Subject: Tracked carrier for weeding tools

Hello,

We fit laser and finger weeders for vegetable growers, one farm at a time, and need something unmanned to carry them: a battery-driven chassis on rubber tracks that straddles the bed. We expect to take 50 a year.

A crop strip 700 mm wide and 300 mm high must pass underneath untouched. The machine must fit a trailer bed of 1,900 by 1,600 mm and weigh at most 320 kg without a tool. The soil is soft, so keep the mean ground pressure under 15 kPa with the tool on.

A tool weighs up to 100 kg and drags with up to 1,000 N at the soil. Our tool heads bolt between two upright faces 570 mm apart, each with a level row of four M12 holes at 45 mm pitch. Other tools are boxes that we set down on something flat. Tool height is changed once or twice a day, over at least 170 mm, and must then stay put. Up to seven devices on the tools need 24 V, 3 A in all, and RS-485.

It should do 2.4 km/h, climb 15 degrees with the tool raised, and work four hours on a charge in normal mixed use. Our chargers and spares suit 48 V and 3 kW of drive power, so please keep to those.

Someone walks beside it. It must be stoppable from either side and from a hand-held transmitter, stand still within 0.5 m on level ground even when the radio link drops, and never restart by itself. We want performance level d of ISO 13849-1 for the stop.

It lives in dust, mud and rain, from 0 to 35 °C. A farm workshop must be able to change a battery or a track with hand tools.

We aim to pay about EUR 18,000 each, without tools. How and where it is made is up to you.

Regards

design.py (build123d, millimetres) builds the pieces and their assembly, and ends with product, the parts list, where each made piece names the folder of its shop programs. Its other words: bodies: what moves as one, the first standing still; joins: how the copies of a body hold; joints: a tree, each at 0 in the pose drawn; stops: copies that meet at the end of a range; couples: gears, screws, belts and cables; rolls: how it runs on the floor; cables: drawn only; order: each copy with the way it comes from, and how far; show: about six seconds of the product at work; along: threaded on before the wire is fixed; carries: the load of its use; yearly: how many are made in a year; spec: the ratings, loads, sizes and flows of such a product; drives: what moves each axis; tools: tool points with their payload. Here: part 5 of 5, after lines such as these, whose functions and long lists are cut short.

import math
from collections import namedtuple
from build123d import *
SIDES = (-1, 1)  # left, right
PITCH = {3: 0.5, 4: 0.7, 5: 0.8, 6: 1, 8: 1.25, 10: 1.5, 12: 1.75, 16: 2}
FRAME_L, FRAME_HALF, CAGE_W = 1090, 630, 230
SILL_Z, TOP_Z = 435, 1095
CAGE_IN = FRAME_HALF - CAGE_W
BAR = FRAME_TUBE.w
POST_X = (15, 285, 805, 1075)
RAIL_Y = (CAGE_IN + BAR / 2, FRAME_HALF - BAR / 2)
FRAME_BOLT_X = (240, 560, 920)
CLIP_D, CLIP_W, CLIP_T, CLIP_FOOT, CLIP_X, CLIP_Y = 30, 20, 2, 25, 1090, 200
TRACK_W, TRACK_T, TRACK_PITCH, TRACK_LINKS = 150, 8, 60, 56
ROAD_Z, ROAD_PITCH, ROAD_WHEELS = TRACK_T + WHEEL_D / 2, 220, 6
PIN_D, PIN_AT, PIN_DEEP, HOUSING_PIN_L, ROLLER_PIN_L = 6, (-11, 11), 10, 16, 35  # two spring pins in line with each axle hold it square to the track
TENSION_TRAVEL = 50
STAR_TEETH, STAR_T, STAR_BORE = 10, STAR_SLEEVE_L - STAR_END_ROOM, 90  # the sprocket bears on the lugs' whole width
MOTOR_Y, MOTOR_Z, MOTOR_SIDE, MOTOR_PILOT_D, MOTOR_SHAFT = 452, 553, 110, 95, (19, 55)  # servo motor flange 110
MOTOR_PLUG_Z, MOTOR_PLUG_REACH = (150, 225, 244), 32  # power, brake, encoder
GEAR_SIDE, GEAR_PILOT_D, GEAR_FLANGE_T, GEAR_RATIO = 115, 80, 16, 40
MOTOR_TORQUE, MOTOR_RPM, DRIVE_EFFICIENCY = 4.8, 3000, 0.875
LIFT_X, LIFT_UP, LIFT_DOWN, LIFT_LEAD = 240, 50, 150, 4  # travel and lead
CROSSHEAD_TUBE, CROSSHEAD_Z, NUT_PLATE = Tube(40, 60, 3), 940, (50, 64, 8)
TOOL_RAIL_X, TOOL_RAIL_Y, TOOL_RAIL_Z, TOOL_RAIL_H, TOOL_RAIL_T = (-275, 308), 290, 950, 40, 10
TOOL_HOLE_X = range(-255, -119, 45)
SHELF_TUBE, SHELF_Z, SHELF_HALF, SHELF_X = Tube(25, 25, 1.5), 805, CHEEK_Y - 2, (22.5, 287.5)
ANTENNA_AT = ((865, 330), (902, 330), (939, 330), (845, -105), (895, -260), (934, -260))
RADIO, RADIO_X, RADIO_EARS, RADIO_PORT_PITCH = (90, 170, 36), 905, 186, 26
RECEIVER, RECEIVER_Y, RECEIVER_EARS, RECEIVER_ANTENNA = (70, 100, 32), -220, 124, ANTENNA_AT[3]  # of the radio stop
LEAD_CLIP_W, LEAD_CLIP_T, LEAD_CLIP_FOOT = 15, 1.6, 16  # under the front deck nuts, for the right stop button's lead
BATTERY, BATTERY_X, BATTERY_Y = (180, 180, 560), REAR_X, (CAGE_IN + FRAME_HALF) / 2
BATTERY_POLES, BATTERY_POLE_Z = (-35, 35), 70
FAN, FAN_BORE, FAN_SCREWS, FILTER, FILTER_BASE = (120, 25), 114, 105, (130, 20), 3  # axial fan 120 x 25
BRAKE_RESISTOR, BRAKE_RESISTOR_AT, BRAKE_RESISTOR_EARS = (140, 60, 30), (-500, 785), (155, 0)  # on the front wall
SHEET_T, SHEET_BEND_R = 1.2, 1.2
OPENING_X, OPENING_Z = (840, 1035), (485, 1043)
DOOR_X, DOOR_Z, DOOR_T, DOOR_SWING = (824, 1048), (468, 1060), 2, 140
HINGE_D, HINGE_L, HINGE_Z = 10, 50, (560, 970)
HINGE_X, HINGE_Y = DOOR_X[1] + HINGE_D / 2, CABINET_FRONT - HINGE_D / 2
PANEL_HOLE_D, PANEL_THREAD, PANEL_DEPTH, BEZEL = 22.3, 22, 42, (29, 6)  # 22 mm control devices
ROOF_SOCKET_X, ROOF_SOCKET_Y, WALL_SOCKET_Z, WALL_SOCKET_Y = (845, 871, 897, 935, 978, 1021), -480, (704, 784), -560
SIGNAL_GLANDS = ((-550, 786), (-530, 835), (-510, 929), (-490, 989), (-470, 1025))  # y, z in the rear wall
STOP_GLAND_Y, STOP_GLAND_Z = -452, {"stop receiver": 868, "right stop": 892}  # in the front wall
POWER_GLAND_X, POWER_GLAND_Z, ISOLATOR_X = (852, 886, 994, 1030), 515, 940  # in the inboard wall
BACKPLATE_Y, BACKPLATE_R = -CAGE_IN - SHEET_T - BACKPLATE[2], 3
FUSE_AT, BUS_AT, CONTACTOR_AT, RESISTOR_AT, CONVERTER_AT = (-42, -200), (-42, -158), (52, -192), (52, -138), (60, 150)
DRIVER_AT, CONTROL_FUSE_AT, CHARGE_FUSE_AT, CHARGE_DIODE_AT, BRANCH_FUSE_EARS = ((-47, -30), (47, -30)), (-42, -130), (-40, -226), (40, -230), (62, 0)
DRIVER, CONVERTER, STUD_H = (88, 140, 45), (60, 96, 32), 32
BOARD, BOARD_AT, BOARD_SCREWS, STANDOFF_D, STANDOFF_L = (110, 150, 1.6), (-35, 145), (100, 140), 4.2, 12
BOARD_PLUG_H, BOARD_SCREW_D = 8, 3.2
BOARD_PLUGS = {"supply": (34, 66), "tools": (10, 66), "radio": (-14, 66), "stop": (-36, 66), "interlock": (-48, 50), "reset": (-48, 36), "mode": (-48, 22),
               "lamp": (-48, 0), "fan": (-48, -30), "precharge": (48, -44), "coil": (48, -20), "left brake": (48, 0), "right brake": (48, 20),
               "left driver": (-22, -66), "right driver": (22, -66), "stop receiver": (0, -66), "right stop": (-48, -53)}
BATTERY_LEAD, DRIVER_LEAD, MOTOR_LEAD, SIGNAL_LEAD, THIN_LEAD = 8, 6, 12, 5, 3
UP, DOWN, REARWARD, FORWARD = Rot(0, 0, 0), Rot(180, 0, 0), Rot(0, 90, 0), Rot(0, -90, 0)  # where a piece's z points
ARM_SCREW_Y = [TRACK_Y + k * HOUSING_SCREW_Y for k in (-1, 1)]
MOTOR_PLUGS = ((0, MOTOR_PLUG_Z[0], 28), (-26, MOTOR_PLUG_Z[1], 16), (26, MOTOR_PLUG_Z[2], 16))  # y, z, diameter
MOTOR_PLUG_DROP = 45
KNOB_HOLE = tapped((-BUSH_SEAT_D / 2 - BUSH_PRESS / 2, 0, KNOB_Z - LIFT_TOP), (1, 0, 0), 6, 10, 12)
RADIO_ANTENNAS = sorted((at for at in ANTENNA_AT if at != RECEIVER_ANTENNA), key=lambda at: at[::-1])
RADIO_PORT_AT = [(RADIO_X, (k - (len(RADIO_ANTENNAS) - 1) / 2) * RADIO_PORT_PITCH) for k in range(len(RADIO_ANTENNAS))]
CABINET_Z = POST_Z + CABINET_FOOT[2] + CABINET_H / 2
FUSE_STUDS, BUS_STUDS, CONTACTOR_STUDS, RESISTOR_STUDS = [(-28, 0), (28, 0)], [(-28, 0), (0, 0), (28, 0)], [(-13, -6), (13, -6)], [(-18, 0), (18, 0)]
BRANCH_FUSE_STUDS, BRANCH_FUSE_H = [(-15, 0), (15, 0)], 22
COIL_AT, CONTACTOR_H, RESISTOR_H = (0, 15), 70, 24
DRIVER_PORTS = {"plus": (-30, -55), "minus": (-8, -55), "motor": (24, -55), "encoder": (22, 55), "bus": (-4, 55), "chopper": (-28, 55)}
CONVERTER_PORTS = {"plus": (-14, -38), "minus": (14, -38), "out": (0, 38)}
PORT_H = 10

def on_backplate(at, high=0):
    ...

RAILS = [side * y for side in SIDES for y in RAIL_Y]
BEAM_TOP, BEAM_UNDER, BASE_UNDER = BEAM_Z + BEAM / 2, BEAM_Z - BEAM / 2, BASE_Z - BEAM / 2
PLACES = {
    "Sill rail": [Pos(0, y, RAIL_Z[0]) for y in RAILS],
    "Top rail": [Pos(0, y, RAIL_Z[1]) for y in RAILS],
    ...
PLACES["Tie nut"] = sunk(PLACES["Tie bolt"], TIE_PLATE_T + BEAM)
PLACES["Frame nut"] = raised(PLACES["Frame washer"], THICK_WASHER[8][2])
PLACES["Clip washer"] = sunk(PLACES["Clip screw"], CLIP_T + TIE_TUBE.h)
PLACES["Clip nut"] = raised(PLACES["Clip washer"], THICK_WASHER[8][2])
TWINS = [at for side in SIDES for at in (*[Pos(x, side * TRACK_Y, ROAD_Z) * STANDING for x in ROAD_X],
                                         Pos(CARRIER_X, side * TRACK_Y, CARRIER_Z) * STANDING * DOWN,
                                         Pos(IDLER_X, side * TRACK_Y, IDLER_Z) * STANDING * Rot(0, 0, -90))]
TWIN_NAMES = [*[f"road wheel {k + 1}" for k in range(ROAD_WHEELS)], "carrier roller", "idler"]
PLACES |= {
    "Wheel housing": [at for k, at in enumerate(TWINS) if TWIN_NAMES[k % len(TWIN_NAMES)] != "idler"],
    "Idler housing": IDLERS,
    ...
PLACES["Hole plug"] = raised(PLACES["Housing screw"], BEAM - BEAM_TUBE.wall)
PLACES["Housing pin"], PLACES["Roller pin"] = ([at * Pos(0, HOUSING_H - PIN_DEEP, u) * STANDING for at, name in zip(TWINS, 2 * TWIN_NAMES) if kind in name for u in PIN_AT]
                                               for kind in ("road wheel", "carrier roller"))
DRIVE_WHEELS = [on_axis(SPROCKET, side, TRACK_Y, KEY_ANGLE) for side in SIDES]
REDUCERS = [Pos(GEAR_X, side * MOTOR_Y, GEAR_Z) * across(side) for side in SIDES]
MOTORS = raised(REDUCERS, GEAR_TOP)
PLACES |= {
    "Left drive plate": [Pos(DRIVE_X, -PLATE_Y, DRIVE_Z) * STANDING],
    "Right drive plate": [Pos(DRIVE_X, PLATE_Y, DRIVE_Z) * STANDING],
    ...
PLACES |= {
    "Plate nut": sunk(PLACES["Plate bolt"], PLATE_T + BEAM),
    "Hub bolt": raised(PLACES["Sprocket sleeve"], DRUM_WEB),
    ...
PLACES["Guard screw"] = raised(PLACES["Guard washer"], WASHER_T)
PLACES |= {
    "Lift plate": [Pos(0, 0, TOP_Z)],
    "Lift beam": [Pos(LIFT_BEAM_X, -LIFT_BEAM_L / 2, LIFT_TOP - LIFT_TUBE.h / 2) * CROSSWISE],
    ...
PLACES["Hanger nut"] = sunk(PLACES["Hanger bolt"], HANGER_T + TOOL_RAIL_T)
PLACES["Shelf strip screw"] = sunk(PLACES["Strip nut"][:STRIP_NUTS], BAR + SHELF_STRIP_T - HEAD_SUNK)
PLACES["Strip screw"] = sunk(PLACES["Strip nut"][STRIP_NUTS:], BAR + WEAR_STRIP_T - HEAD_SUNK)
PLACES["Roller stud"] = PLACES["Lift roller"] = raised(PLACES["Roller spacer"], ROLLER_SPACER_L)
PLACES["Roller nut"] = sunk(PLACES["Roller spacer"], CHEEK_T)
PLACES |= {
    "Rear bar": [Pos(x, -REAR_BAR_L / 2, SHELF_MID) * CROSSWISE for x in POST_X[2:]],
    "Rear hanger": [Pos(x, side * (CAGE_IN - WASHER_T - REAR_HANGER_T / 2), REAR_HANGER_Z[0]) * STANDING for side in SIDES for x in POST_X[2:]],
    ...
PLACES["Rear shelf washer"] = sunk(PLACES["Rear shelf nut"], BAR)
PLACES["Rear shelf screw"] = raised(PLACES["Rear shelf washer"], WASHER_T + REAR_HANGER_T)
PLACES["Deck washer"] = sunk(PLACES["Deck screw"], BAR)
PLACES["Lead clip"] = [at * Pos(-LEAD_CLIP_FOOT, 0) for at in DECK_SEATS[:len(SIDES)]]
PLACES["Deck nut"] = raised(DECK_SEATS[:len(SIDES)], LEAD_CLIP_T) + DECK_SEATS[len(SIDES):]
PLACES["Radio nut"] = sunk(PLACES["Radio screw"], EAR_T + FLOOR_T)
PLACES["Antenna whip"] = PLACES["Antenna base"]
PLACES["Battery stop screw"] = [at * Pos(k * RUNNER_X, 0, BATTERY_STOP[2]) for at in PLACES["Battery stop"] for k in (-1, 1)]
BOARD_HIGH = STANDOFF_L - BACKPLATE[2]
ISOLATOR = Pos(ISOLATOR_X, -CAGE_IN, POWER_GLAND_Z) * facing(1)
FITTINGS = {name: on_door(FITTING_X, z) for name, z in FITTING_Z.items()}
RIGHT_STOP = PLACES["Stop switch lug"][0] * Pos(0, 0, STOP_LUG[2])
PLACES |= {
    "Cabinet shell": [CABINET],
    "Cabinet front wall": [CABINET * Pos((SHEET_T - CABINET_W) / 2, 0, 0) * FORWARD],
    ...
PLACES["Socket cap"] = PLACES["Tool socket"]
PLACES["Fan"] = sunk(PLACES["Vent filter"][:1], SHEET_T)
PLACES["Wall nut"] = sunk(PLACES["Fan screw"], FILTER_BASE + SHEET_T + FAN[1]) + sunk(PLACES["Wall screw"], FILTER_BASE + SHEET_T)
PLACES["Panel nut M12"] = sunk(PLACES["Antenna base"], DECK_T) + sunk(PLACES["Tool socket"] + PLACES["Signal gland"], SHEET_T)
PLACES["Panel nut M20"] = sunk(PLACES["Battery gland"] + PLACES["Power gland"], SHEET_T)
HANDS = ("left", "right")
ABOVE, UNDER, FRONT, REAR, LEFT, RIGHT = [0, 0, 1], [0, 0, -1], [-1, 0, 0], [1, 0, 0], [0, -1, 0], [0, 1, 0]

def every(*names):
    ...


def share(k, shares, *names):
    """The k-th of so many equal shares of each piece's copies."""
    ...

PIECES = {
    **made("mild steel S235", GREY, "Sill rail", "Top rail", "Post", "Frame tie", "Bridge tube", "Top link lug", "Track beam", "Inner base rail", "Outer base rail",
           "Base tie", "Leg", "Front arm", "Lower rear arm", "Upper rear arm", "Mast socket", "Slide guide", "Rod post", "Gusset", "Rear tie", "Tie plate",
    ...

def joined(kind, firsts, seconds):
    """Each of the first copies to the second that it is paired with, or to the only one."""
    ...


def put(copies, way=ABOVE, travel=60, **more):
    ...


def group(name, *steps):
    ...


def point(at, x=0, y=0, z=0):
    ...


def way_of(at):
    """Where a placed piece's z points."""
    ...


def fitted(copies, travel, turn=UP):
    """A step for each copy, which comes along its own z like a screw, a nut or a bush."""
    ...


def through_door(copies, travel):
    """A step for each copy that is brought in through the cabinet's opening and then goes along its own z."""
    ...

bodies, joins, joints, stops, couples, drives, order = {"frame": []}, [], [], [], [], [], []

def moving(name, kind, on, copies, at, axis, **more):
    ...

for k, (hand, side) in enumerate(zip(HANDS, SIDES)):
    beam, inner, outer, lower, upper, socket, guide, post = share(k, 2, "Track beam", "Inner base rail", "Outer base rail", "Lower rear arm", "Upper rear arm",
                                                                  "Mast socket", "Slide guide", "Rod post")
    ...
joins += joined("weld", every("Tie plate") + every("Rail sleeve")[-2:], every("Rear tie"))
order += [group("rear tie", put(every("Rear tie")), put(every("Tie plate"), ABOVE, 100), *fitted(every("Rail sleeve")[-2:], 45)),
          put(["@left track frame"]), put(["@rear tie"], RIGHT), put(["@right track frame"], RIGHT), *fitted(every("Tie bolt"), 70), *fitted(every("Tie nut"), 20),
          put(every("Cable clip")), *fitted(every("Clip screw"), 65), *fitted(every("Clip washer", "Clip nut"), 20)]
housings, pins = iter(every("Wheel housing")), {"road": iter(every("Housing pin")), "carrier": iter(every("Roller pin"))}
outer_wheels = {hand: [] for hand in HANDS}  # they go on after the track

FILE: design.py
for k, at in enumerate(TWINS):
    hand, what = HANDS[k // len(TWIN_NAMES)], TWIN_NAMES[k % len(TWIN_NAMES)]
    n, name = HANDS.index(hand), f"{hand} {what}"
    housing = every("Idler housing")[n] if what == "idler" else next(housings)
    clips, outers, inners, seals, sleeves, wheels, nuts, (axle,), (spacer,) = (
        share(k, len(TWINS), piece) for piece in ("Circlip", "Bearing outer ring", "Bearing inner ring", "Shaft seal", "Wheel sleeve", "Wheel", "Axle nut", "Axle", "Bearing spacer"))
    ends = [way_of(at), way_of(at * DOWN)]
    inner, outer = sorted((0, 1), key=lambda end: SIDES[n] * ends[end][1])
    dowels = [] if what == "idler" else [next(pins[what.split()[0]]) for _ in PIN_AT]
    joins += joined("snap", clips, [housing]) + joined("press", outers + seals + dowels, [housing]) + joined("press", inners, [axle]) + joined("press", sleeves, wheels)
    order += [group(f"{name} {end + 1}", put([wheels[end]]), put([sleeves[end]], ends[end], 50)) for end in (0, 1)]
    order.append(group(name, put([housing]), *fitted(dowels, 15, DOWN), *fitted(clips, 30), put([outers[0], inners[0]], ends[0], 30), put([spacer], ends[1], 45),
                       put([outers[1], inners[1]], ends[1], 30), put([axle], ends[0], 120), *fitted(seals, 65, DOWN),
                       put([f"@{name} {inner + 1}"], ends[inner], 65), *fitted([nuts[inner]], 20),
                       *([put(share(n, 2, "Idler slide"), REAR, 20)] if what == "idler" else [])))
    outer_wheels[hand] += [put([f"@{name} {outer + 1}"], ends[outer], 65), *fitted([nuts[outer]], 20)]
    if what == "idler":  # the adjusting nut pushes the rod off its post, and the lock nut behind the post holds it
        (rod,), (nut,), (post,), (guide,), (lock,) = (share(n, 2, piece) for piece in ("Tension rod", "Adjusting nut", "Rod post", "Slide guide", "Tension lock nut"))
        # The lock nut is listed as fast on the rod; run on, both nuts take up a further 20 as the track stretches
        run_back = -360 * TENSION_TRAVEL / PITCH[16]
        moving(f"{hand} tensioner", "slide", "frame", [housing, *clips, *outers, *seals, rod, lock, *share(n, 2, "Idler slide", "Slide nut")], point(at), REAR,
               range=[0, TENSION_TRAVEL], after={f"{hand} adjusting nut": run_back}, holds_by=[nut, post])
        moving(f"{hand} adjusting nut", "screw", f"{hand} tensioner", [nut], point(PLACES["Adjusting nut"][n]), REAR, pitch=PITCH[16], range=[run_back, 0], holds_by=[nut, post])
        stops += [{"joint": f"{hand} tensioner", "at": 0, "between": [lock, post]}, {"joint": f"{hand} tensioner", "at": TENSION_TRAVEL, "between": [housing, guide]}]
    moving(name, "hinge", f"{hand} tensioner" if what == "idler" else "frame", [axle, spacer, *inners, *sleeves, *wheels, *nuts], point(at), LEFT)
    couples.append({"follows": name, "drive": f"{hand} sprocket", "between": [wheels[0], every("Track sprocket")[n]], "belt": every("Rubber track")[n]})
joins += joined("press", every("Beam plug"), every("Track beam")) + joined("snap", every("Hole plug"), [arm for arm in every("Lower rear arm") for _ in ARM_SCREW_Y])
order += [*[put([f"@{hand} {what}"], UNDER, 40) for hand in HANDS for what in TWIN_NAMES[:ROAD_WHEELS]], *fitted(every("Beam screw", "Housing screw"), 70),
          *fitted(every("Hole plug", "Beam plug"), 15),
          *[put([f"@{hand} idler"], FRONT, 200) for hand in HANDS], put(every("Slide nut", "Adjusting nut")), put(every("Tension rod"), REAR, 400),
          put(every("Tension lock nut"), REAR, 135), put(every("Roller riser")),
          *[{"put": [f"@{hand} carrier roller"], "path": [[0, 0, 30], [0, side * 200, 0]]} for hand, side in zip(HANDS, SIDES)], *fitted(every("Roller screw"), 85)]

# Drives: motor, reducer, chain, shaft, sprocket, track. The endless track goes on from the side, before the drive plate closes the frame round it.
RATED = round(MOTOR_TORQUE * GEAR_RATIO * DRIVE_EFFICIENCY)
for k, (hand, side) in enumerate(zip(HANDS, SIDES)):
    def own(*names):
        return share(k, 2, *names)

    out, inboard = [0, side, 0], [0, -side, 0]
    outers, inners, drums, chain_wheels, keys, washers, bolts = (own(name) for name in (
        "Shaft bearing outer ring", "Shaft bearing inner ring", "Drive drum", "Chain wheel", "Chain wheel key", "End washer", "End bolt"))
    moving(f"{hand} sprocket", "hinge", "frame", [*own("Drive shaft", "Shaft spacer", "Wheel key", "Track sprocket", "Sprocket sleeve", "Drive hub", "Hub bolt"), *inners, *drums,
                                                  chain_wheels[0], keys[0], *washers[:2], *bolts[:2]], point(DRIVE_WHEELS[k]), LEFT)
    moving(f"{hand} reducer output", "hinge", "frame", [*own("Reducer output"), chain_wheels[1], keys[1], washers[2], bolts[2]], point(REDUCERS[k]), LEFT)
    moving(f"{hand} rotor", "hinge", "frame", own("Motor rotor", "Motor key", "Reducer input"), point(MOTORS[k]), ABOVE)
    couples += [{"follows": f"{hand} reducer output", "drive": f"{hand} sprocket", "between": chain_wheels[::-1], "belt": own("Chain")[0]},
                {"follows": f"{hand} rotor", "drive": f"{hand} reducer output", "ratio": side * GEAR_RATIO, "between": own("Reducer input", "Reducer output"), "unit": True}]
    drives.append({"joint": f"{hand} sprocket", "by": own("Motor case", "Motor rotor"), "rated": RATED, "peak": 2 * RATED, "speed": 6 * MOTOR_RPM / GEAR_RATIO, "brake": True})
    plate = every(f"{hand.title()} drive plate")
    joins += (joined("weld", own("Guard rim", "Guard boss"), own("Guard face")) + joined("weld", own("Jack block"), plate)
              + joined("press", outers + own("Hub seal"), own("Bearing cartridge")) + joined("press", inners, own("Drive shaft")))
    order += [group(f"{hand} guard", put(own("Guard face")), put(own("Guard rim", "Guard boss"), inboard, 20)),
              group(f"{hand} cartridge", put(own("Bearing cartridge")), put(own("Drive shaft"), inboard, 200), put([outers[0], inners[0]], inboard, 90),
                    put([outers[1], inners[1]], out, 85), put(own("Hub seal"), inboard, 75),
                    {"put": own("Wheel key"), "path": [[6 * v for v in way_of(DRIVE_WHEELS[k] * REARWARD)], [0, -side * 75, 0]]}),
              group(f"{hand} drive plate", put(plate), put(own("Jack block"), inboard, 20), *fitted(own("Jack screw"), 40), put([f"@{hand} cartridge"], inboard, 100),
                    *fitted(own("Cartridge bolt"), 30)),
              put(own("Rubber track"), out, 200), *outer_wheels[hand],
              put([drums[1]], inboard, 60), put(own("Drive hub"), inboard, 85), put(own("Track sprocket"), out, 140), *fitted(own("Sprocket sleeve"), 75),
              put([drums[0]], out, 75), *fitted(own("Hub bolt"), 100),
              put([f"@{hand} drive plate"], out, 180), *fitted(own("Plate bolt"), 75),
              *[{"put": [nut], "path": [[18, 0, 0], [0, -side * 200, 0]]} for nut in own("Plate nut")], *fitted(washers[:1], 10), *fitted(bolts[:1], 30),
              put(own("Reducer case", "Reducer input", "Reducer output"), inboard, 100), *fitted(own("Reducer washer"), 10), *fitted(own("Reducer screw"), 30),
              put(own("Shaft spacer"), out, 70), *fitted(keys, 20, REARWARD), put(chain_wheels, out, 70),
              *fitted(washers[1:], 10), *fitted(bolts[1:], 30), {"put": own("Chain"), "in_place": "wound"},
              put([f"@{hand} guard"], out, 100), *fitted(own("Oil plug"), 100), *fitted(own("Guard washer", "Guard screw"), 260)]

# Upper frame
for k in range(len(RAILS)):
    sill, top = share(k, len(RAILS), "Sill rail", "Top rail")
    posts = [copy for name in ("Post", "Lift post") for copy, at in zip(every(name), PLACES[name]) if round(at.position.Y) == RAILS[k]]
    joins += joined("weld", posts + share(k // 2, 4, "Frame tie"), [sill]) + joined("weld", posts + share(2 + k // 2, 4, "Frame tie"), [top])
    joins += joined("weld", every("Bridge tube", "Deck bridge"), [top]) if abs(RAILS[k]) == RAIL_Y[0] else []
joins += [["Top link lug-1", "Bridge tube-1", "weld"], *joined("weld", every("Cabinet lug"), every("Top rail")[:1]), ["Stop switch lug-1", every("Post")[-2], "weld"]]
joins += [[stiffener, bridge, "weld"] for stiffener in every("Lift stiffener") for bridge in every("Bridge tube")]
sills = every("Sill rail")
joins += joined("weld", every("Frame sleeve"), [sill for sill in sills for _ in FRAME_BOLT_X] + [tube for tube in every("Bridge tube") for _ in SIDES])
order += [*[group(f"{hand} cage", put([sills[2 * k]]), put(share(k, 4, "Frame tie")), put([sills[2 * k + 1]]), put(share(k, 2, "Lift post", "Post")), put(share(k, 2, "Top rail")),
                  put(share(2 + k, 4, "Frame tie"))) for k, hand in enumerate(HANDS)],
          group("upper frame", put(["@left cage"]), put(every("Bridge tube", "Deck bridge")), put(["@right cage"], RIGHT), put(every("Top link lug"), FRONT),
                put(every("Cabinet lug", "Stop switch lug"), RIGHT), *fitted(every("Frame sleeve"), 35), put(every("Lift stiffener"))),
          put(["@upper frame"], ABOVE, 450), *fitted(every("Frame bolt")[:8], 100), *fitted(every("Frame washer")[:8] + every("Frame nut")[:8], 25)]

# Tool lift: the lead angle of 4 degrees holds the load at rest, and the star knob clamps the screw's journal against shaking
moving("lift lock", "screw", "frame", every("Lift lock knob"), point(PLACES["Lift lock knob"][0]), FRONT, pitch=PITCH[KNOB_HOLE.tap], range=[0, 360],
       holds_by=every("Lift lock knob", "Lead screw"))
moving("handwheel", "hinge", "frame", every("Lead screw", "Thrust bearing washer", "Thrust nut", "Handwheel", "Handwheel washer", "Handwheel nut", "Stop washer", "Stop bolt"),
       point(PLACES["Handwheel"][0]), UNDER, range=[-360 * LIFT_DOWN / LIFT_LEAD, 360 * LIFT_UP / LIFT_LEAD], after={"lift lock": 360}, holds_by=every("Lead screw", "Lead nut"))
moving("lift", "slide", "frame", every("Crosshead", "Nut plate", "Roller cheek", "Roller spacer", "Roller stud", "Roller nut", "Lead nut", "Lead nut screw", "Tool rail",
                                       "Shelf side bar", "Shelf cross bar", "Shelf floor", "Hanger", "Hanger bolt", "Hanger nut"),
       [LIFT_X, 0, CROSSHEAD_Z], ABOVE, range=[-LIFT_DOWN, LIFT_UP])
for k, (roller, at) in enumerate(zip(every("Lift roller"), PLACES["Lift roller"]), 1):
    moving(f"lift roller {k}", "hinge", "lift", [roller], point(at), LEFT)
couples.append({"follows": "lift", "drive": "handwheel", "ratio": LIFT_LEAD / 360, "between": every("Lead nut", "Lead screw"), "unit": True})
stops += [{"joint": "lift", "at": LIFT_UP, "between": ["Roller cheek-1", "Bridge tube-2"]}, {"joint": "lift", "at": -LIFT_DOWN, "between": ["Lead nut-1", "Stop washer-1"]}]
joins += [["Lift beam-1", "Lift plate-1", "weld"], ["Bush sleeve-1", "Lift beam-1", "weld"], ["Screw bush-1", "Bush sleeve-1", "press"],
          *joined("weld", every("Tool rail", "Roller cheek", "Nut plate"), every("Crosshead")),
          *[[a, b, "weld"] for a in every("Shelf side bar") for b in every("Shelf cross bar")], *joined("weld", every("Shelf side bar", "Shelf cross bar"), every("Shelf floor")),
          *joined("weld", every("Hanger"), 2 * every("Shelf cross bar"))]
order += [*fitted(every("Wear strip", "Shelf strip"), 20), *fitted(every("Strip screw", "Shelf strip screw"), 60), *fitted(every("Strip nut"), 15),
          group("carriage", put(every("Crosshead")), put(every("Nut plate")), *[put([rail], [0, side, 0], 110) for rail, side in zip(every("Tool rail"), SIDES)],
                *[put([cheek], [0, side, 0], 20) for cheek, side in zip(every("Roller cheek"), SIDES)]),
          group("shelf", put(every("Shelf floor")), put(every("Shelf side bar")), put(every("Shelf cross bar")), put(every("Hanger"))),
          put(["@carriage"], REAR, 1400), {"put": ["@shelf"], "path": [[0, 0, -300], [-340, 0, 0]]}, *fitted(every("Hanger bolt"), 40), *fitted(every("Hanger nut"), 20),
          *fitted(every("Roller spacer"), 45), *[put([stud, roller], way_of(at), 45) for stud, roller, at in zip(every("Roller stud"), every("Lift roller"), PLACES["Lift roller"])],
          *fitted(every("Roller nut"), 15),
          group("lead screw", put(every("Lead screw", "Lead nut")), *fitted(every("Stop washer", "Stop bolt"), 20)),
          put(["@lead screw"], ABOVE, 320), *fitted(every("Lead nut screw"), 25),
          group("lift beam", put(every("Lift beam")), put(every("Bush sleeve"))),
          group("lift head", put(every("Lift plate")), put(["@lift beam"]), put(every("Screw bush"), ABOVE, 105)),
          put(["@lift head"], ABOVE, 170), *fitted(every("Top screw"), 50), *fitted(every("Top nut"), 15),
          {"put": every("Lift lock knob"), "path": [[-15, 0, 0], [0, 0, -25], [-LIFT_X, 0, 0]]},
          put(every("Thrust bearing race", "Thrust bearing washer"), ABOVE, 65), *fitted(every("Thrust nut"), 55),
          put(every("Handwheel"), ABOVE, 40), *fitted(every("Handwheel washer", "Handwheel nut"), 30)]

# The motors go on after the carriage, which passes between their places
order += [*[put(share(k, 2, "Motor case", "Motor rotor", "Motor key", "Motor brake", "Motor encoder", "Motor cap", "Motor power plug", "Motor signal plug"), ABOVE, 70)
            for k in range(len(SIDES))], *fitted(every("Motor screw"), 35)]

# Rear shelf
joins += joined("weld", every("Rear hanger"), 2 * every("Rear bar")) + joined("weld", every("Rear bar"), every("Rear floor"))
order += [group("rear shelf", put(every("Rear floor")), put(every("Rear bar")), put(every("Rear hanger")), put(every("Radio", "Stop receiver")),
                *fitted(every("Radio screw"), 15), *fitted(every("Radio nut"), 10)),
          {"put": ["@rear shelf"], "path": [[0, 0, -35], [-390, 0, 0], [0, 0, 435]]}, put(every("Rear shelf washer"), FRONT, 25), *fitted(every("Rear shelf screw"), 50),
          *fitted(every("Rear shelf nut"), 15)]

# Cabinet, deck and battery
small_nuts, (*door_nuts, isolator_nut, right_stop_nut) = every("Panel nut M12"), every("Panel nut M22")
ON_DOOR = [("Lock plate",), ("Stop switch", "Stop head"), ("Signal lamp",), ("Charge socket",), ("Reset switch", "Reset button"), ("Mode switch", "Mode knob"), ("Key switch", "Key")]
moving("door", "hinge", "frame", [*every("Door", "Door bar", "Hinge socket half", *[names[0] for names in ON_DOOR]), *door_nuts], [HINGE_X, HINGE_Y, HINGE_Z[0]], ABOVE,
       range=[0, DOOR_SWING], after={"latch": 90}, lifts_off=True, holds_by=["Lock cam-1", "Door frame-1"])
moving("latch", "hinge", "door", every("Lock handle", "Lock cam", "Lock screw"), point(PLACES["Lock plate"][0]), RIGHT, range=[0, 90], holds_by=["Lock handle-1", "Lock plate-1"])
moving("stop button", "slide", "door", every("Stop head"), point(FITTINGS["stop"]), RIGHT, range=[0, 5], holds_by=every("Stop head", "Stop switch"))
moving("right stop button", "slide", "frame", every("Right stop head"), point(RIGHT_STOP), LEFT, range=[0, 5], holds_by=every("Right stop head", "Right stop switch"))
moving("reset button", "slide", "door", every("Reset button"), point(FITTINGS["reset"]), RIGHT, range=[0, 3], holds_by=every("Reset button", "Reset switch"))
moving("mode knob", "hinge", "door", every("Mode knob"), point(FITTINGS["mode"]), RIGHT, range=[0, 90], holds_by=every("Mode knob", "Mode switch"))
moving("key", "hinge", "door", every("Key"), point(FITTINGS["key"]), RIGHT, range=[0, 90], holds_by=every("Key", "Key switch"))
moving("isolator knob", "hinge", "frame", every("Isolator knob"), point(ISOLATOR), LEFT, range=[0, 90], holds_by=every("Isolator knob", "Isolator"))

stops.append({"joint": "door", "at": DOOR_SWING, "between": ["Door-1", "Guard rim-1"]})
joins += [*joined("weld", every("Cabinet front wall", "Cabinet rear wall", "Cabinet foot"), every("Cabinet shell")), *joined("weld", every("Battery runner"), every("Battery tray")),
          *joined("weld", every("Cabinet shell", "Cabinet front wall", "Cabinet rear wall", "Hinge pin half"), every("Door frame")),
          *joined("weld", every("Hinge socket half", "Door bar"), every("Door")), ["Door gasket-1", "Door frame-1", "glue"],
          *joined("press", every("Backplate nut", "Lug nut"), every("Cabinet shell")), *joined("press", every("Standoff"), every("Backplate")),
          *joined("press", every("Antenna whip", "Socket cap"), every("Antenna base", "Tool socket"))]  # sold fitted: a whip is moulded on, a cap is pushed on
order += [group("cabinet", put(every("Cabinet shell")), *fitted(every("Backplate nut", "Lug nut"), 10), put(every("Cabinet front wall"), FRONT), put(every("Cabinet rear wall"), REAR),
                put(every("Cabinet foot"), UNDER), put(every("Door frame"), LEFT), put(every("Hinge pin half"), LEFT), put(every("Door gasket"), LEFT)),
          put(["@cabinet"], LEFT, 250), *through_door(every("Frame bolt")[8:10], 100), *fitted(every("Frame washer")[8:10] + every("Frame nut")[8:10], 25),
          *fitted(every("Lug washer", "Lug screw"), 20),
          *[step for k in range(len(PLACES["Tool socket"])) for step in [put(share(k, len(PLACES["Tool socket"]), "Tool socket", "Socket cap"), way_of(PLACES["Tool socket"][k]), 20)]],
          *fitted(every("Signal gland", "Battery gland", "Power gland"), 20), *through_door(small_nuts[len(ANTENNA_AT):] + every("Panel nut M20"), 25),
          put(every("Isolator", "Isolator knob"), LEFT, 260), *fitted([isolator_nut], 40),
          group("backplate", put(every("Backplate")), *fitted(every("Standoff"), 15, DOWN),
                *fitted(every("Fuse", "Control fuse", "Charge fuse", "Charge diode", "Bus bar", "Contactor", "Precharge resistor", "Servo driver", "Converter"), 20),
                *fitted(every("Unit screw"), 10), *fitted(every("Controller board"), 20), *fitted(every("Board screw"), 10)),
          put(["@backplate"], LEFT, 250), *fitted(every("Backplate screw"), 12),
          *[{"put": [unit], "path": [[25, 0, 0], [0, -CAGE_W, 0]]} for unit in every("Fan", "Brake resistor")], *fitted(every("Vent filter"), 40),
          *fitted(every("Fan screw"), 60), *fitted(every("Wall screw"), 35), *fitted(every("Wall nut"), 15),
          # Cam and handle are screwed to the lock with the door open; they are listed where they lie when it is shut
          {"put": every("Lock cam"), "path": [[0, 20, 0], [60, 0, 0], [0, -80, 0]]},
          group("door", put(every("Door")), put(every("Door bar"), RIGHT, 30), put(every("Hinge socket half"), REAR, 20),
                *[put(every(*names), LEFT, 50) for names in ON_DOOR], *fitted(door_nuts, 45)),
          {"put": ["@door"], "turn": {"at": [HINGE_X, HINGE_Y, HINGE_Z[0]], "axis": ABOVE, "angle": 90}, "path": [[0, 0, 20], [0, -60, 0]]},
          put(every("Lock handle"), LEFT, 25), *fitted(every("Lock screw"), 30),
          group("deck", put(every("Deck")), *[put(share(k, len(ANTENNA_AT), "Antenna base", "Antenna whip"), ABOVE, 20) for k in range(len(ANTENNA_AT))],
                *fitted(small_nuts[:len(ANTENNA_AT)], 15)),
          put(["@deck"]), put(every("Deck washer"), ABOVE, 25), *fitted(every("Deck screw"), 50),
          *[{"put": [copy], "path": [[15 * way, 0, 0], [0, 0, -45], [-300 * way, 0, 0]]}
            for name in ("Lead clip", "Deck nut") for copy, at in zip(every(name), PLACES[name]) for way in way_of(at)[:1]],
          put(every("Right stop switch", "Right stop head"), RIGHT, 50), *fitted([right_stop_nut], 45),
          group("battery tray", put(every("Battery tray")), put(every("Battery runner"))),
          {"put": ["@battery tray"], "path": [[0, 0, 10], [0, 250, 0]]}, *fitted(every("Frame bolt")[10:], 100), *fitted(every("Frame washer")[10:] + every("Frame nut")[10:], 25),
          put(every("Battery stop")[:1]), *fitted(every("Battery stop screw")[:2], 20), *fitted(every("Hold-down rod"), 650), put(every("Battery"), RIGHT, 250),
          put(every("Battery stop")[1:], RIGHT, 40), *fitted(every("Battery stop screw")[2:], 20), put(every("Hold-down bar"), ABOVE, 80),
          *fitted(every("Hold-down nut"), 15)]

# Supply rails
#   48 V, 80 A (160 A peak): battery (150 A, 250 A peak), with its own fuse > 100 A fuse > isolator > 200 A contactor > both servo drivers, 16 and 10 mm2;
#        the return runs over the bus bar. Relay K3 of the board precharges the drivers through the resistor before the contactor closes.
#        The drivers bear 90 V and share one bus: at 62 V the left one's chopper puts the braking energy of both into the brake resistor, 1 kW for a short time.
#        The charge socket, 25 A on 6 mm2, joins behind the main fuse over an ideal diode and a 30 A fuse, so that its poles are dead without a charger.
#   24 V, 6.6 A: isolator > 5 A fuse > key switch > converter > controller board > contactor coil 0.25 A, two brakes 0.6 A each, the drivers' logic 0.2 A each,
#        fan 0.2 A, relays, lamp, radio 0.35 A, stop receiver 0.1 A; the tool sockets, 4 A in all, over a 4 A fuse and relay K2, by a cable of 4 x 0.5 mm2.
#   5 V, 0.1 A: the board's regulator > microcontroller and two RS-485 ports, one for the drivers and one for the tools, with a TVS array at each socket.
#        Each encoder takes its 5 V from its driver.
# Motors: left and right driver, 40 A (80 A peak), by a screened 3 x 6 mm2 cable each. Encoders: to their driver, by a screened cable each.
# Brakes: a low-side switch of the board each, by a twin cable. Drivers: a cable of six cores each from the board. Radio: serial port of the board.
# Stop chain: stop receiver > right stop button > the door's stop button > the brake resistor's thermal switch > the charge socket's interlock > reset button, which
#        relay K1 bridges once it is on. The thermal switch and the interlock lie in one ring of three single leads, from the board's interlock plug and back to it.
#        The chain feeds the contactor's coil, the drivers' safe-torque-off inputs, K2 and K3; the second contacts of the receiver and of both buttons, in a row with K1,
#        feed the brakes. So either button, the hand-held stop, a lost link or a hot resistor cuts drives, precharge and tools and drops the brakes without the
#        controller's software, and nothing starts again until reset is pressed.
# Stop receiver: its own socket of the board, by a screened cable of six cores, and its own antenna. Right stop button: its own socket, by a screened cable of four.
# Mode switch and lamp: an input and an output of the board. Fan: on with the key, by a twin cable; about 45 m3/h carry off 150 W with a rise of 10 K.

BEND = 4  # radius, in diameters of the cable
RED, DARK = "#b3261e rubber", "black rubber"


def cable(d, finish, *turns, swinging=0):
    """A cable along straight runs with rounded turns; the last so many points swing with the door."""
    spots = [Vector(spot) for spot in turns]
    ways = [(b - a).normalized() for a, b in zip(spots, spots[1:])]
    marks = [(0, spots[0], ways[0])]
    for k, (into, out) in enumerate(zip(ways, ways[1:]), 1):
        half = math.radians(into.get_angle(out)) / 2
        reach, rise = BEND * d * math.tan(half), BEND * d * (1 / math.cos(half) - 1)
        marks += [(k, spots[k] - into * reach, into), (k, spots[k] + (out - into).normalized() * rise, (into + out).normalized()), (k, spots[k] + out * reach, out)]
    marks.append((len(ways), spots[-1], ways[-1]))
    return {"d": d, "finish": finish,
            "through": [["door" if k >= len(spots) - swinging else "frame", [round(v, 2) for v in at], [round(v, 3) for v in way]] for k, at, way in marks]}


def terminal(unit, at, high):
    return point(on_backplate(unit), *at, high)


def over(spot, high):
    return [spot[0], BACKPLATE_Y - high, spot[2]]


def jumper(d, finish, start, end, high):
    return cable(d, finish, start, over(start, high), over(end, high), end)


def through_rear_wall(start, gland, reach):
    y, z = SIGNAL_GLANDS[gland]
    return [start, [start[0], y, start[2]], [OPENING_X[1] - 10, y, z], [FRAME_L + reach, y, z]]


def through_front_wall(plug):
    """From a socket of the board through its gland, and round the inner post."""
    start, z, ahead = PLUGS[plug], STOP_GLAND_Z[plug], POST_X[2] - BAR / 2 - 2 * SIGNAL_LEAD
    slant = [[OPENING_X[0] + 20, STOP_GLAND_Y, z]] if z != start[2] else []
    return [start, [start[0], STOP_GLAND_Y, start[2]], *slant, [ahead, STOP_GLAND_Y, z], [ahead, BAR - CAGE_IN, z]]


def on_tie(y, dx, dz):
    return [CLIP_X + dx, y, BASE_UNDER + CLIP_T + CLIP_D / 2 + dz]


def up_to(plug, z):
    return [[*plug[:2], z], plug]


def antenna_lead(port, high, stalk):
    return cable(THIN_LEAD, DARK, [*port, SHELF_Z + high + PORT_H], [*port, 950], *up_to([*stalk, TOP_Z - 10], 1050))


def to_door(d, finish, start, fitting, high, lane=0, before=()):
    """Across the cabinet, then up or down a slack run beside the hinge."""
    end = point(FITTINGS[fitting], 4 * lane, 0, -PANEL_DEPTH)
    z = end[2] + math.copysign(260, CABINET_Z - end[2])
    turn = [[OPENING_X[1] - 40 - 6 * lane, BACKPLATE_Y - high, z]]
    return cable(d, finish, *before, start, over(start, high), *turn, [OPENING_X[1] - 15, end[1] + 8 * d, end[2]], [end[0], end[1] + 8 * d, end[2]], end, swinging=3)


FUSE = [terminal(FUSE_AT, at, STUD_H) for at in FUSE_STUDS]
BUS = [terminal(BUS_AT, at, STUD_H) for at in BUS_STUDS]
CONTACTS = [terminal(CONTACTOR_AT, at, CONTACTOR_H) for at in CONTACTOR_STUDS]
RESISTOR = [terminal(RESISTOR_AT, at, RESISTOR_H) for at in RESISTOR_STUDS]
CONTROL_FUSE, CHARGE_FUSE, CHARGE_DIODE = ([terminal(unit, at, BRANCH_FUSE_H) for at in BRANCH_FUSE_STUDS] for unit in (CONTROL_FUSE_AT, CHARGE_FUSE_AT, CHARGE_DIODE_AT))
CHOPPER_LOAD, FAN_LEADS = point(PLACES["Brake resistor"][0], -BRAKE_RESISTOR[0] / 2, 0, 20), point(PLACES["Fan"][0], FAN[0] / 2 - 3, -30, FAN[1])
THERMAL_SWITCH = [point(PLACES["Brake resistor"][0], -BRAKE_RESISTOR[0] / 2, v, 10) for v in (18, -18)]  # its two leads
ISOLATOR_STUDS = [point(ISOLATOR, u, 0, -SHEET_T - 52) for u in (12, -12)]
DRIVER_TERMINALS = [{name: terminal(unit, at, DRIVER[2] + PORT_H) for name, at in DRIVER_PORTS.items()} for unit in DRIVER_AT]
CONVERTER_TERMINALS = {name: terminal(CONVERTER_AT, at, CONVERTER[2] + PORT_H) for name, at in CONVERTER_PORTS.items()}
PLUGS = {name: terminal(BOARD_AT, at, BOARD_HIGH + BOARD[2] + BOARD_PLUG_H) for name, at in BOARD_PLUGS.items()}
POWER_PLUG, BRAKE_PLUG, ENCODER_PLUG = ([point(at, -MOTOR_SIDE / 2 - MOTOR_PLUG_REACH, y, z - MOTOR_PLUG_DROP) for at in MOTORS] for y, z, _ in MOTOR_PLUGS)
POLES = [point(PLACES["Battery"][0], x, -BATTERY[1] / 2 - 16, BATTERY_POLE_Z) for x in BATTERY_POLES]
SOCKETS = [point(at, z=-10) for at in PLACES["Tool socket"]]
GLANDS = [[x, -CAGE_IN, POWER_GLAND_Z] for x in POWER_GLAND_X]
LEAD_CLIPS = [point(at, z=LEAD_CLIP_T + SIGNAL_LEAD / 2) for at in PLACES["Lead clip"]]
ROOF_RUN = [SOCKETS[k] for k in (5, 3, 1, 4, 2, 0)]  # the loops skip a socket, which leaves room for their bends

cables = [
    *[cable(BATTERY_LEAD, finish, stud, over(stud, high), over(gland, high), [gland[0], -y, gland[2]], on_tie(40 - y, *lane), on_tie(y - 40, *lane), [pole[0], y + 15, pole[2]], pole)
      for finish, stud, high, gland, y, lane, pole in ((RED, FUSE[0], 70, GLANDS[0], 325, (-8, -5), POLES[0]), (DARK, BUS[0], 90, GLANDS[1], 340, (-6, 5), POLES[1]))],
    jumper(BATTERY_LEAD, RED, FUSE[1], ISOLATOR_STUDS[0], 85),
    jumper(BATTERY_LEAD, RED, ISOLATOR_STUDS[1], CONTACTS[0], 105),
    *[jumper(DRIVER_LEAD, RED, CONTACTS[1], ports["plus"], high) for ports, high in zip(DRIVER_TERMINALS, (106, 97))],
    *[jumper(DRIVER_LEAD, DARK, stud, ports["minus"], 84) for stud, ports in zip(BUS[1:], DRIVER_TERMINALS)],
    jumper(THIN_LEAD, RED, CONTACTS[0], CONTROL_FUSE[1], 94),
    jumper(SIGNAL_LEAD, RED, FUSE[1], CHARGE_FUSE[0], 56),
    jumper(SIGNAL_LEAD, RED, CHARGE_FUSE[1], CHARGE_DIODE[0], 48),
    jumper(THIN_LEAD, RED, CONVERTER_TERMINALS["plus"], PLUGS["precharge"], 58),
    jumper(THIN_LEAD, RED, PLUGS["precharge"], RESISTOR[0], 68),
    jumper(THIN_LEAD, RED, RESISTOR[1], CONTACTS[1], 86),
    jumper(THIN_LEAD, DARK, BUS[2], CONVERTER_TERMINALS["minus"], 72),
    jumper(SIGNAL_LEAD, DARK, CONVERTER_TERMINALS["out"], PLUGS["supply"], 64),
    jumper(THIN_LEAD, DARK, PLUGS["coil"], terminal(CONTACTOR_AT, COIL_AT, CONTACTOR_H - 4), 92),
    *[jumper(SIGNAL_LEAD, DARK, PLUGS[f"{hand} driver"], ports["bus"], 78) for hand, ports in zip(HANDS, DRIVER_TERMINALS)],
    cable(SIGNAL_LEAD, DARK, DRIVER_TERMINALS[0]["chopper"], over(DRIVER_TERMINALS[0]["chopper"], 140), over([870, 0, 885], 140), *up_to(CHOPPER_LOAD, 885)),
    cable(THIN_LEAD, DARK, PLUGS["fan"], over(PLUGS["fan"], 52), [880, FAN_LEADS[1], 895], [880, *FAN_LEADS[1:]], FAN_LEADS),
    cable(MOTOR_LEAD, DARK, DRIVER_TERMINALS[0]["motor"], over(DRIVER_TERMINALS[0]["motor"], 135), over(GLANDS[3], 135), [GLANDS[3][0], -305, POWER_GLAND_Z], *up_to(POWER_PLUG[0], 560)),
    cable(MOTOR_LEAD, DARK, DRIVER_TERMINALS[1]["motor"], over(DRIVER_TERMINALS[1]["motor"], 118), over(GLANDS[2], 118), [GLANDS[2][0], -320, POWER_GLAND_Z],
          on_tie(-262, 7, -3), on_tie(280, 7, -3), *up_to(POWER_PLUG[1], 480)),
    cable(SIGNAL_LEAD, DARK, *through_rear_wall(PLUGS["left brake"], 0, 20), [1110, SIGNAL_GLANDS[0][0], 660], [1130, BRAKE_PLUG[0][1], 660], *up_to(BRAKE_PLUG[0], 660)),
    cable(SIGNAL_LEAD, DARK, *through_rear_wall(DRIVER_TERMINALS[0]["encoder"], 1, 28), [1118, SIGNAL_GLANDS[1][0], 645], [1150, -315, 645], *up_to(ENCODER_PLUG[0], 645)),
    cable(SIGNAL_LEAD, DARK, *through_rear_wall(PLUGS["right brake"], 2, 36), [1126, SIGNAL_GLANDS[2][0], 560], on_tie(-290, 8, 8), on_tie(300, 8, 8), *up_to(BRAKE_PLUG[1], 600)),
    cable(SIGNAL_LEAD, DARK, *through_rear_wall(DRIVER_TERMINALS[1]["encoder"], 3, 44), [1134, SIGNAL_GLANDS[3][0], 570], on_tie(-280, 2, 9), on_tie(310, 2, 9),
          *up_to(ENCODER_PLUG[1], 620)),
    cable(SIGNAL_LEAD, DARK, *through_rear_wall(PLUGS["radio"], 4, 52), [1142, SIGNAL_GLANDS[4][0], 900], [1142, -330, 900],
          *up_to(point(PLACES["Radio"][0], RADIO[0] / 3, -RADIO[1] / 3, RADIO[2] + PORT_H), 900)),
    *[antenna_lead(port, RADIO[2], stalk) for port, stalk in zip(RADIO_PORT_AT, RADIO_ANTENNAS)],
    antenna_lead((RADIO_X, RECEIVER_Y), RECEIVER[2], RECEIVER_ANTENNA),
    cable(SIGNAL_LEAD, DARK, PLUGS["tools"], [PLUGS["tools"][0], ROOF_SOCKET_Y, PLUGS["tools"][2]], *up_to(ROOF_RUN[0], 1000)),
    *[cable(SIGNAL_LEAD, DARK, a, [*a[:2], 1028 - 4 * k], *up_to(b, 1028 - 4 * k)) for k, (a, b) in enumerate(zip(ROOF_RUN, ROOF_RUN[1:]))],
    cable(SIGNAL_LEAD, DARK, SOCKETS[0], [*SOCKETS[0][:2], 1000], [864, *SOCKETS[-1][1:]], SOCKETS[-1]),
    cable(SIGNAL_LEAD, DARK, SOCKETS[-1], [860, *SOCKETS[-1][1:]], [860, *SOCKETS[-2][1:]], SOCKETS[-2]),
    to_door(SIGNAL_LEAD, DARK, PLUGS["stop"], "stop", 112),
    to_door(THIN_LEAD, DARK, PLUGS["lamp"], "lamp", 152),
    to_door(THIN_LEAD, DARK, PLUGS["reset"], "reset", 156),
    to_door(THIN_LEAD, DARK, PLUGS["mode"], "mode", 160),
    to_door(THIN_LEAD, RED, CONTROL_FUSE[0], "key", 150, -1),
    to_door(THIN_LEAD, RED, CONVERTER_TERMINALS["plus"], "key", 154, 1),
    to_door(THIN_LEAD, DARK, PLUGS["interlock"], "charge", 164),
    to_door(SIGNAL_LEAD, RED, CHARGE_DIODE[1], "charge", 152, -1),
    to_door(SIGNAL_LEAD, DARK, BUS[1], "charge", 160, 1),
    cable(THIN_LEAD, DARK, PLUGS["interlock"], over(PLUGS["interlock"], 40), *up_to(THERMAL_SWITCH[0], PLUGS["interlock"][2])),
    to_door(THIN_LEAD, DARK, [*THERMAL_SWITCH[1][:2], 875], "charge", 172, 2, before=THERMAL_SWITCH[1:]),
    cable(SIGNAL_LEAD, DARK, *through_front_wall("stop receiver"),
          *up_to(point(PLACES["Stop receiver"][0], RECEIVER[0] / 3, -RECEIVER[1] / 3, RECEIVER[2] + PORT_H), STOP_GLAND_Z["stop receiver"])),
    cable(SIGNAL_LEAD, DARK, *through_front_wall("right stop"), *[[x, y + side * 50, z] for (x, y, z), side in zip(LEAD_CLIPS, SIDES)],
          point(RIGHT_STOP, z=-CAGE_W - BAR), point(RIGHT_STOP, z=-PANEL_DEPTH)),
]

TURN = STAR_TEETH * TRACK_PITCH  # the track's run for one turn of its sprocket
product = {
    "name": "Rubber-tracked weeding chassis",
    "yearly": 50,
    "pieces": PIECES,
    "bodies": bodies,
    "joins": joins,
    "joints": joints,
    "stops": stops,
    "couples": couples,
    "drives": drives,
    "tools": [{"on": "Shelf floor-1", "at": [sum(SHELF_X) / 2, 0, SHELF_Z], "payload_kg": 100}],
    "rolls": {"along": FRONT, "wheels": []},
    "cables": cables,
    "order": order,
    "show": [{"move": {"lift lock": 360}, "seconds": 0.3},
             {"move": {"handwheel": -360 * 110 / LIFT_LEAD}, "seconds": 1.5},
             {"move": {"lift lock": 0}, "seconds": 0.3},
             {"move": {"left sprocket": 540, "right sprocket": 540, "roll": 1.5 * TURN}, "seconds": 2.5, "steady": True},
             {"move": {"left sprocket": 0, "right sprocket": 0, "roll": 0}, "seconds": 2, "steady": True}],
    "carries": [{"on": every("Shelf floor"), "newtons": 1000}],
    "spec": {"grams": 250000,
             "volts": 48, "watts": 3000,
             # The payload may hang on the rails instead of the shelf, and the tool's draught acts at the soil.
             "loads": [{"on": rail, "newtons": 500, "way": way, "at": [(TOOL_HOLE_X[0] + TOOL_HOLE_X[-1]) / 2, side * TOOL_RAIL_Y, z]}
                       for way, z in ((UNDER, TOOL_RAIL_Z), (REAR, 0)) for rail, side in zip(every("Tool rail"), SIDES)],
             "work": [{"drive": "handwheel", "by": "hand", "out": "lift", "travel": LIFT_UP + LIFT_DOWN, "newtons": 1000}]},
}
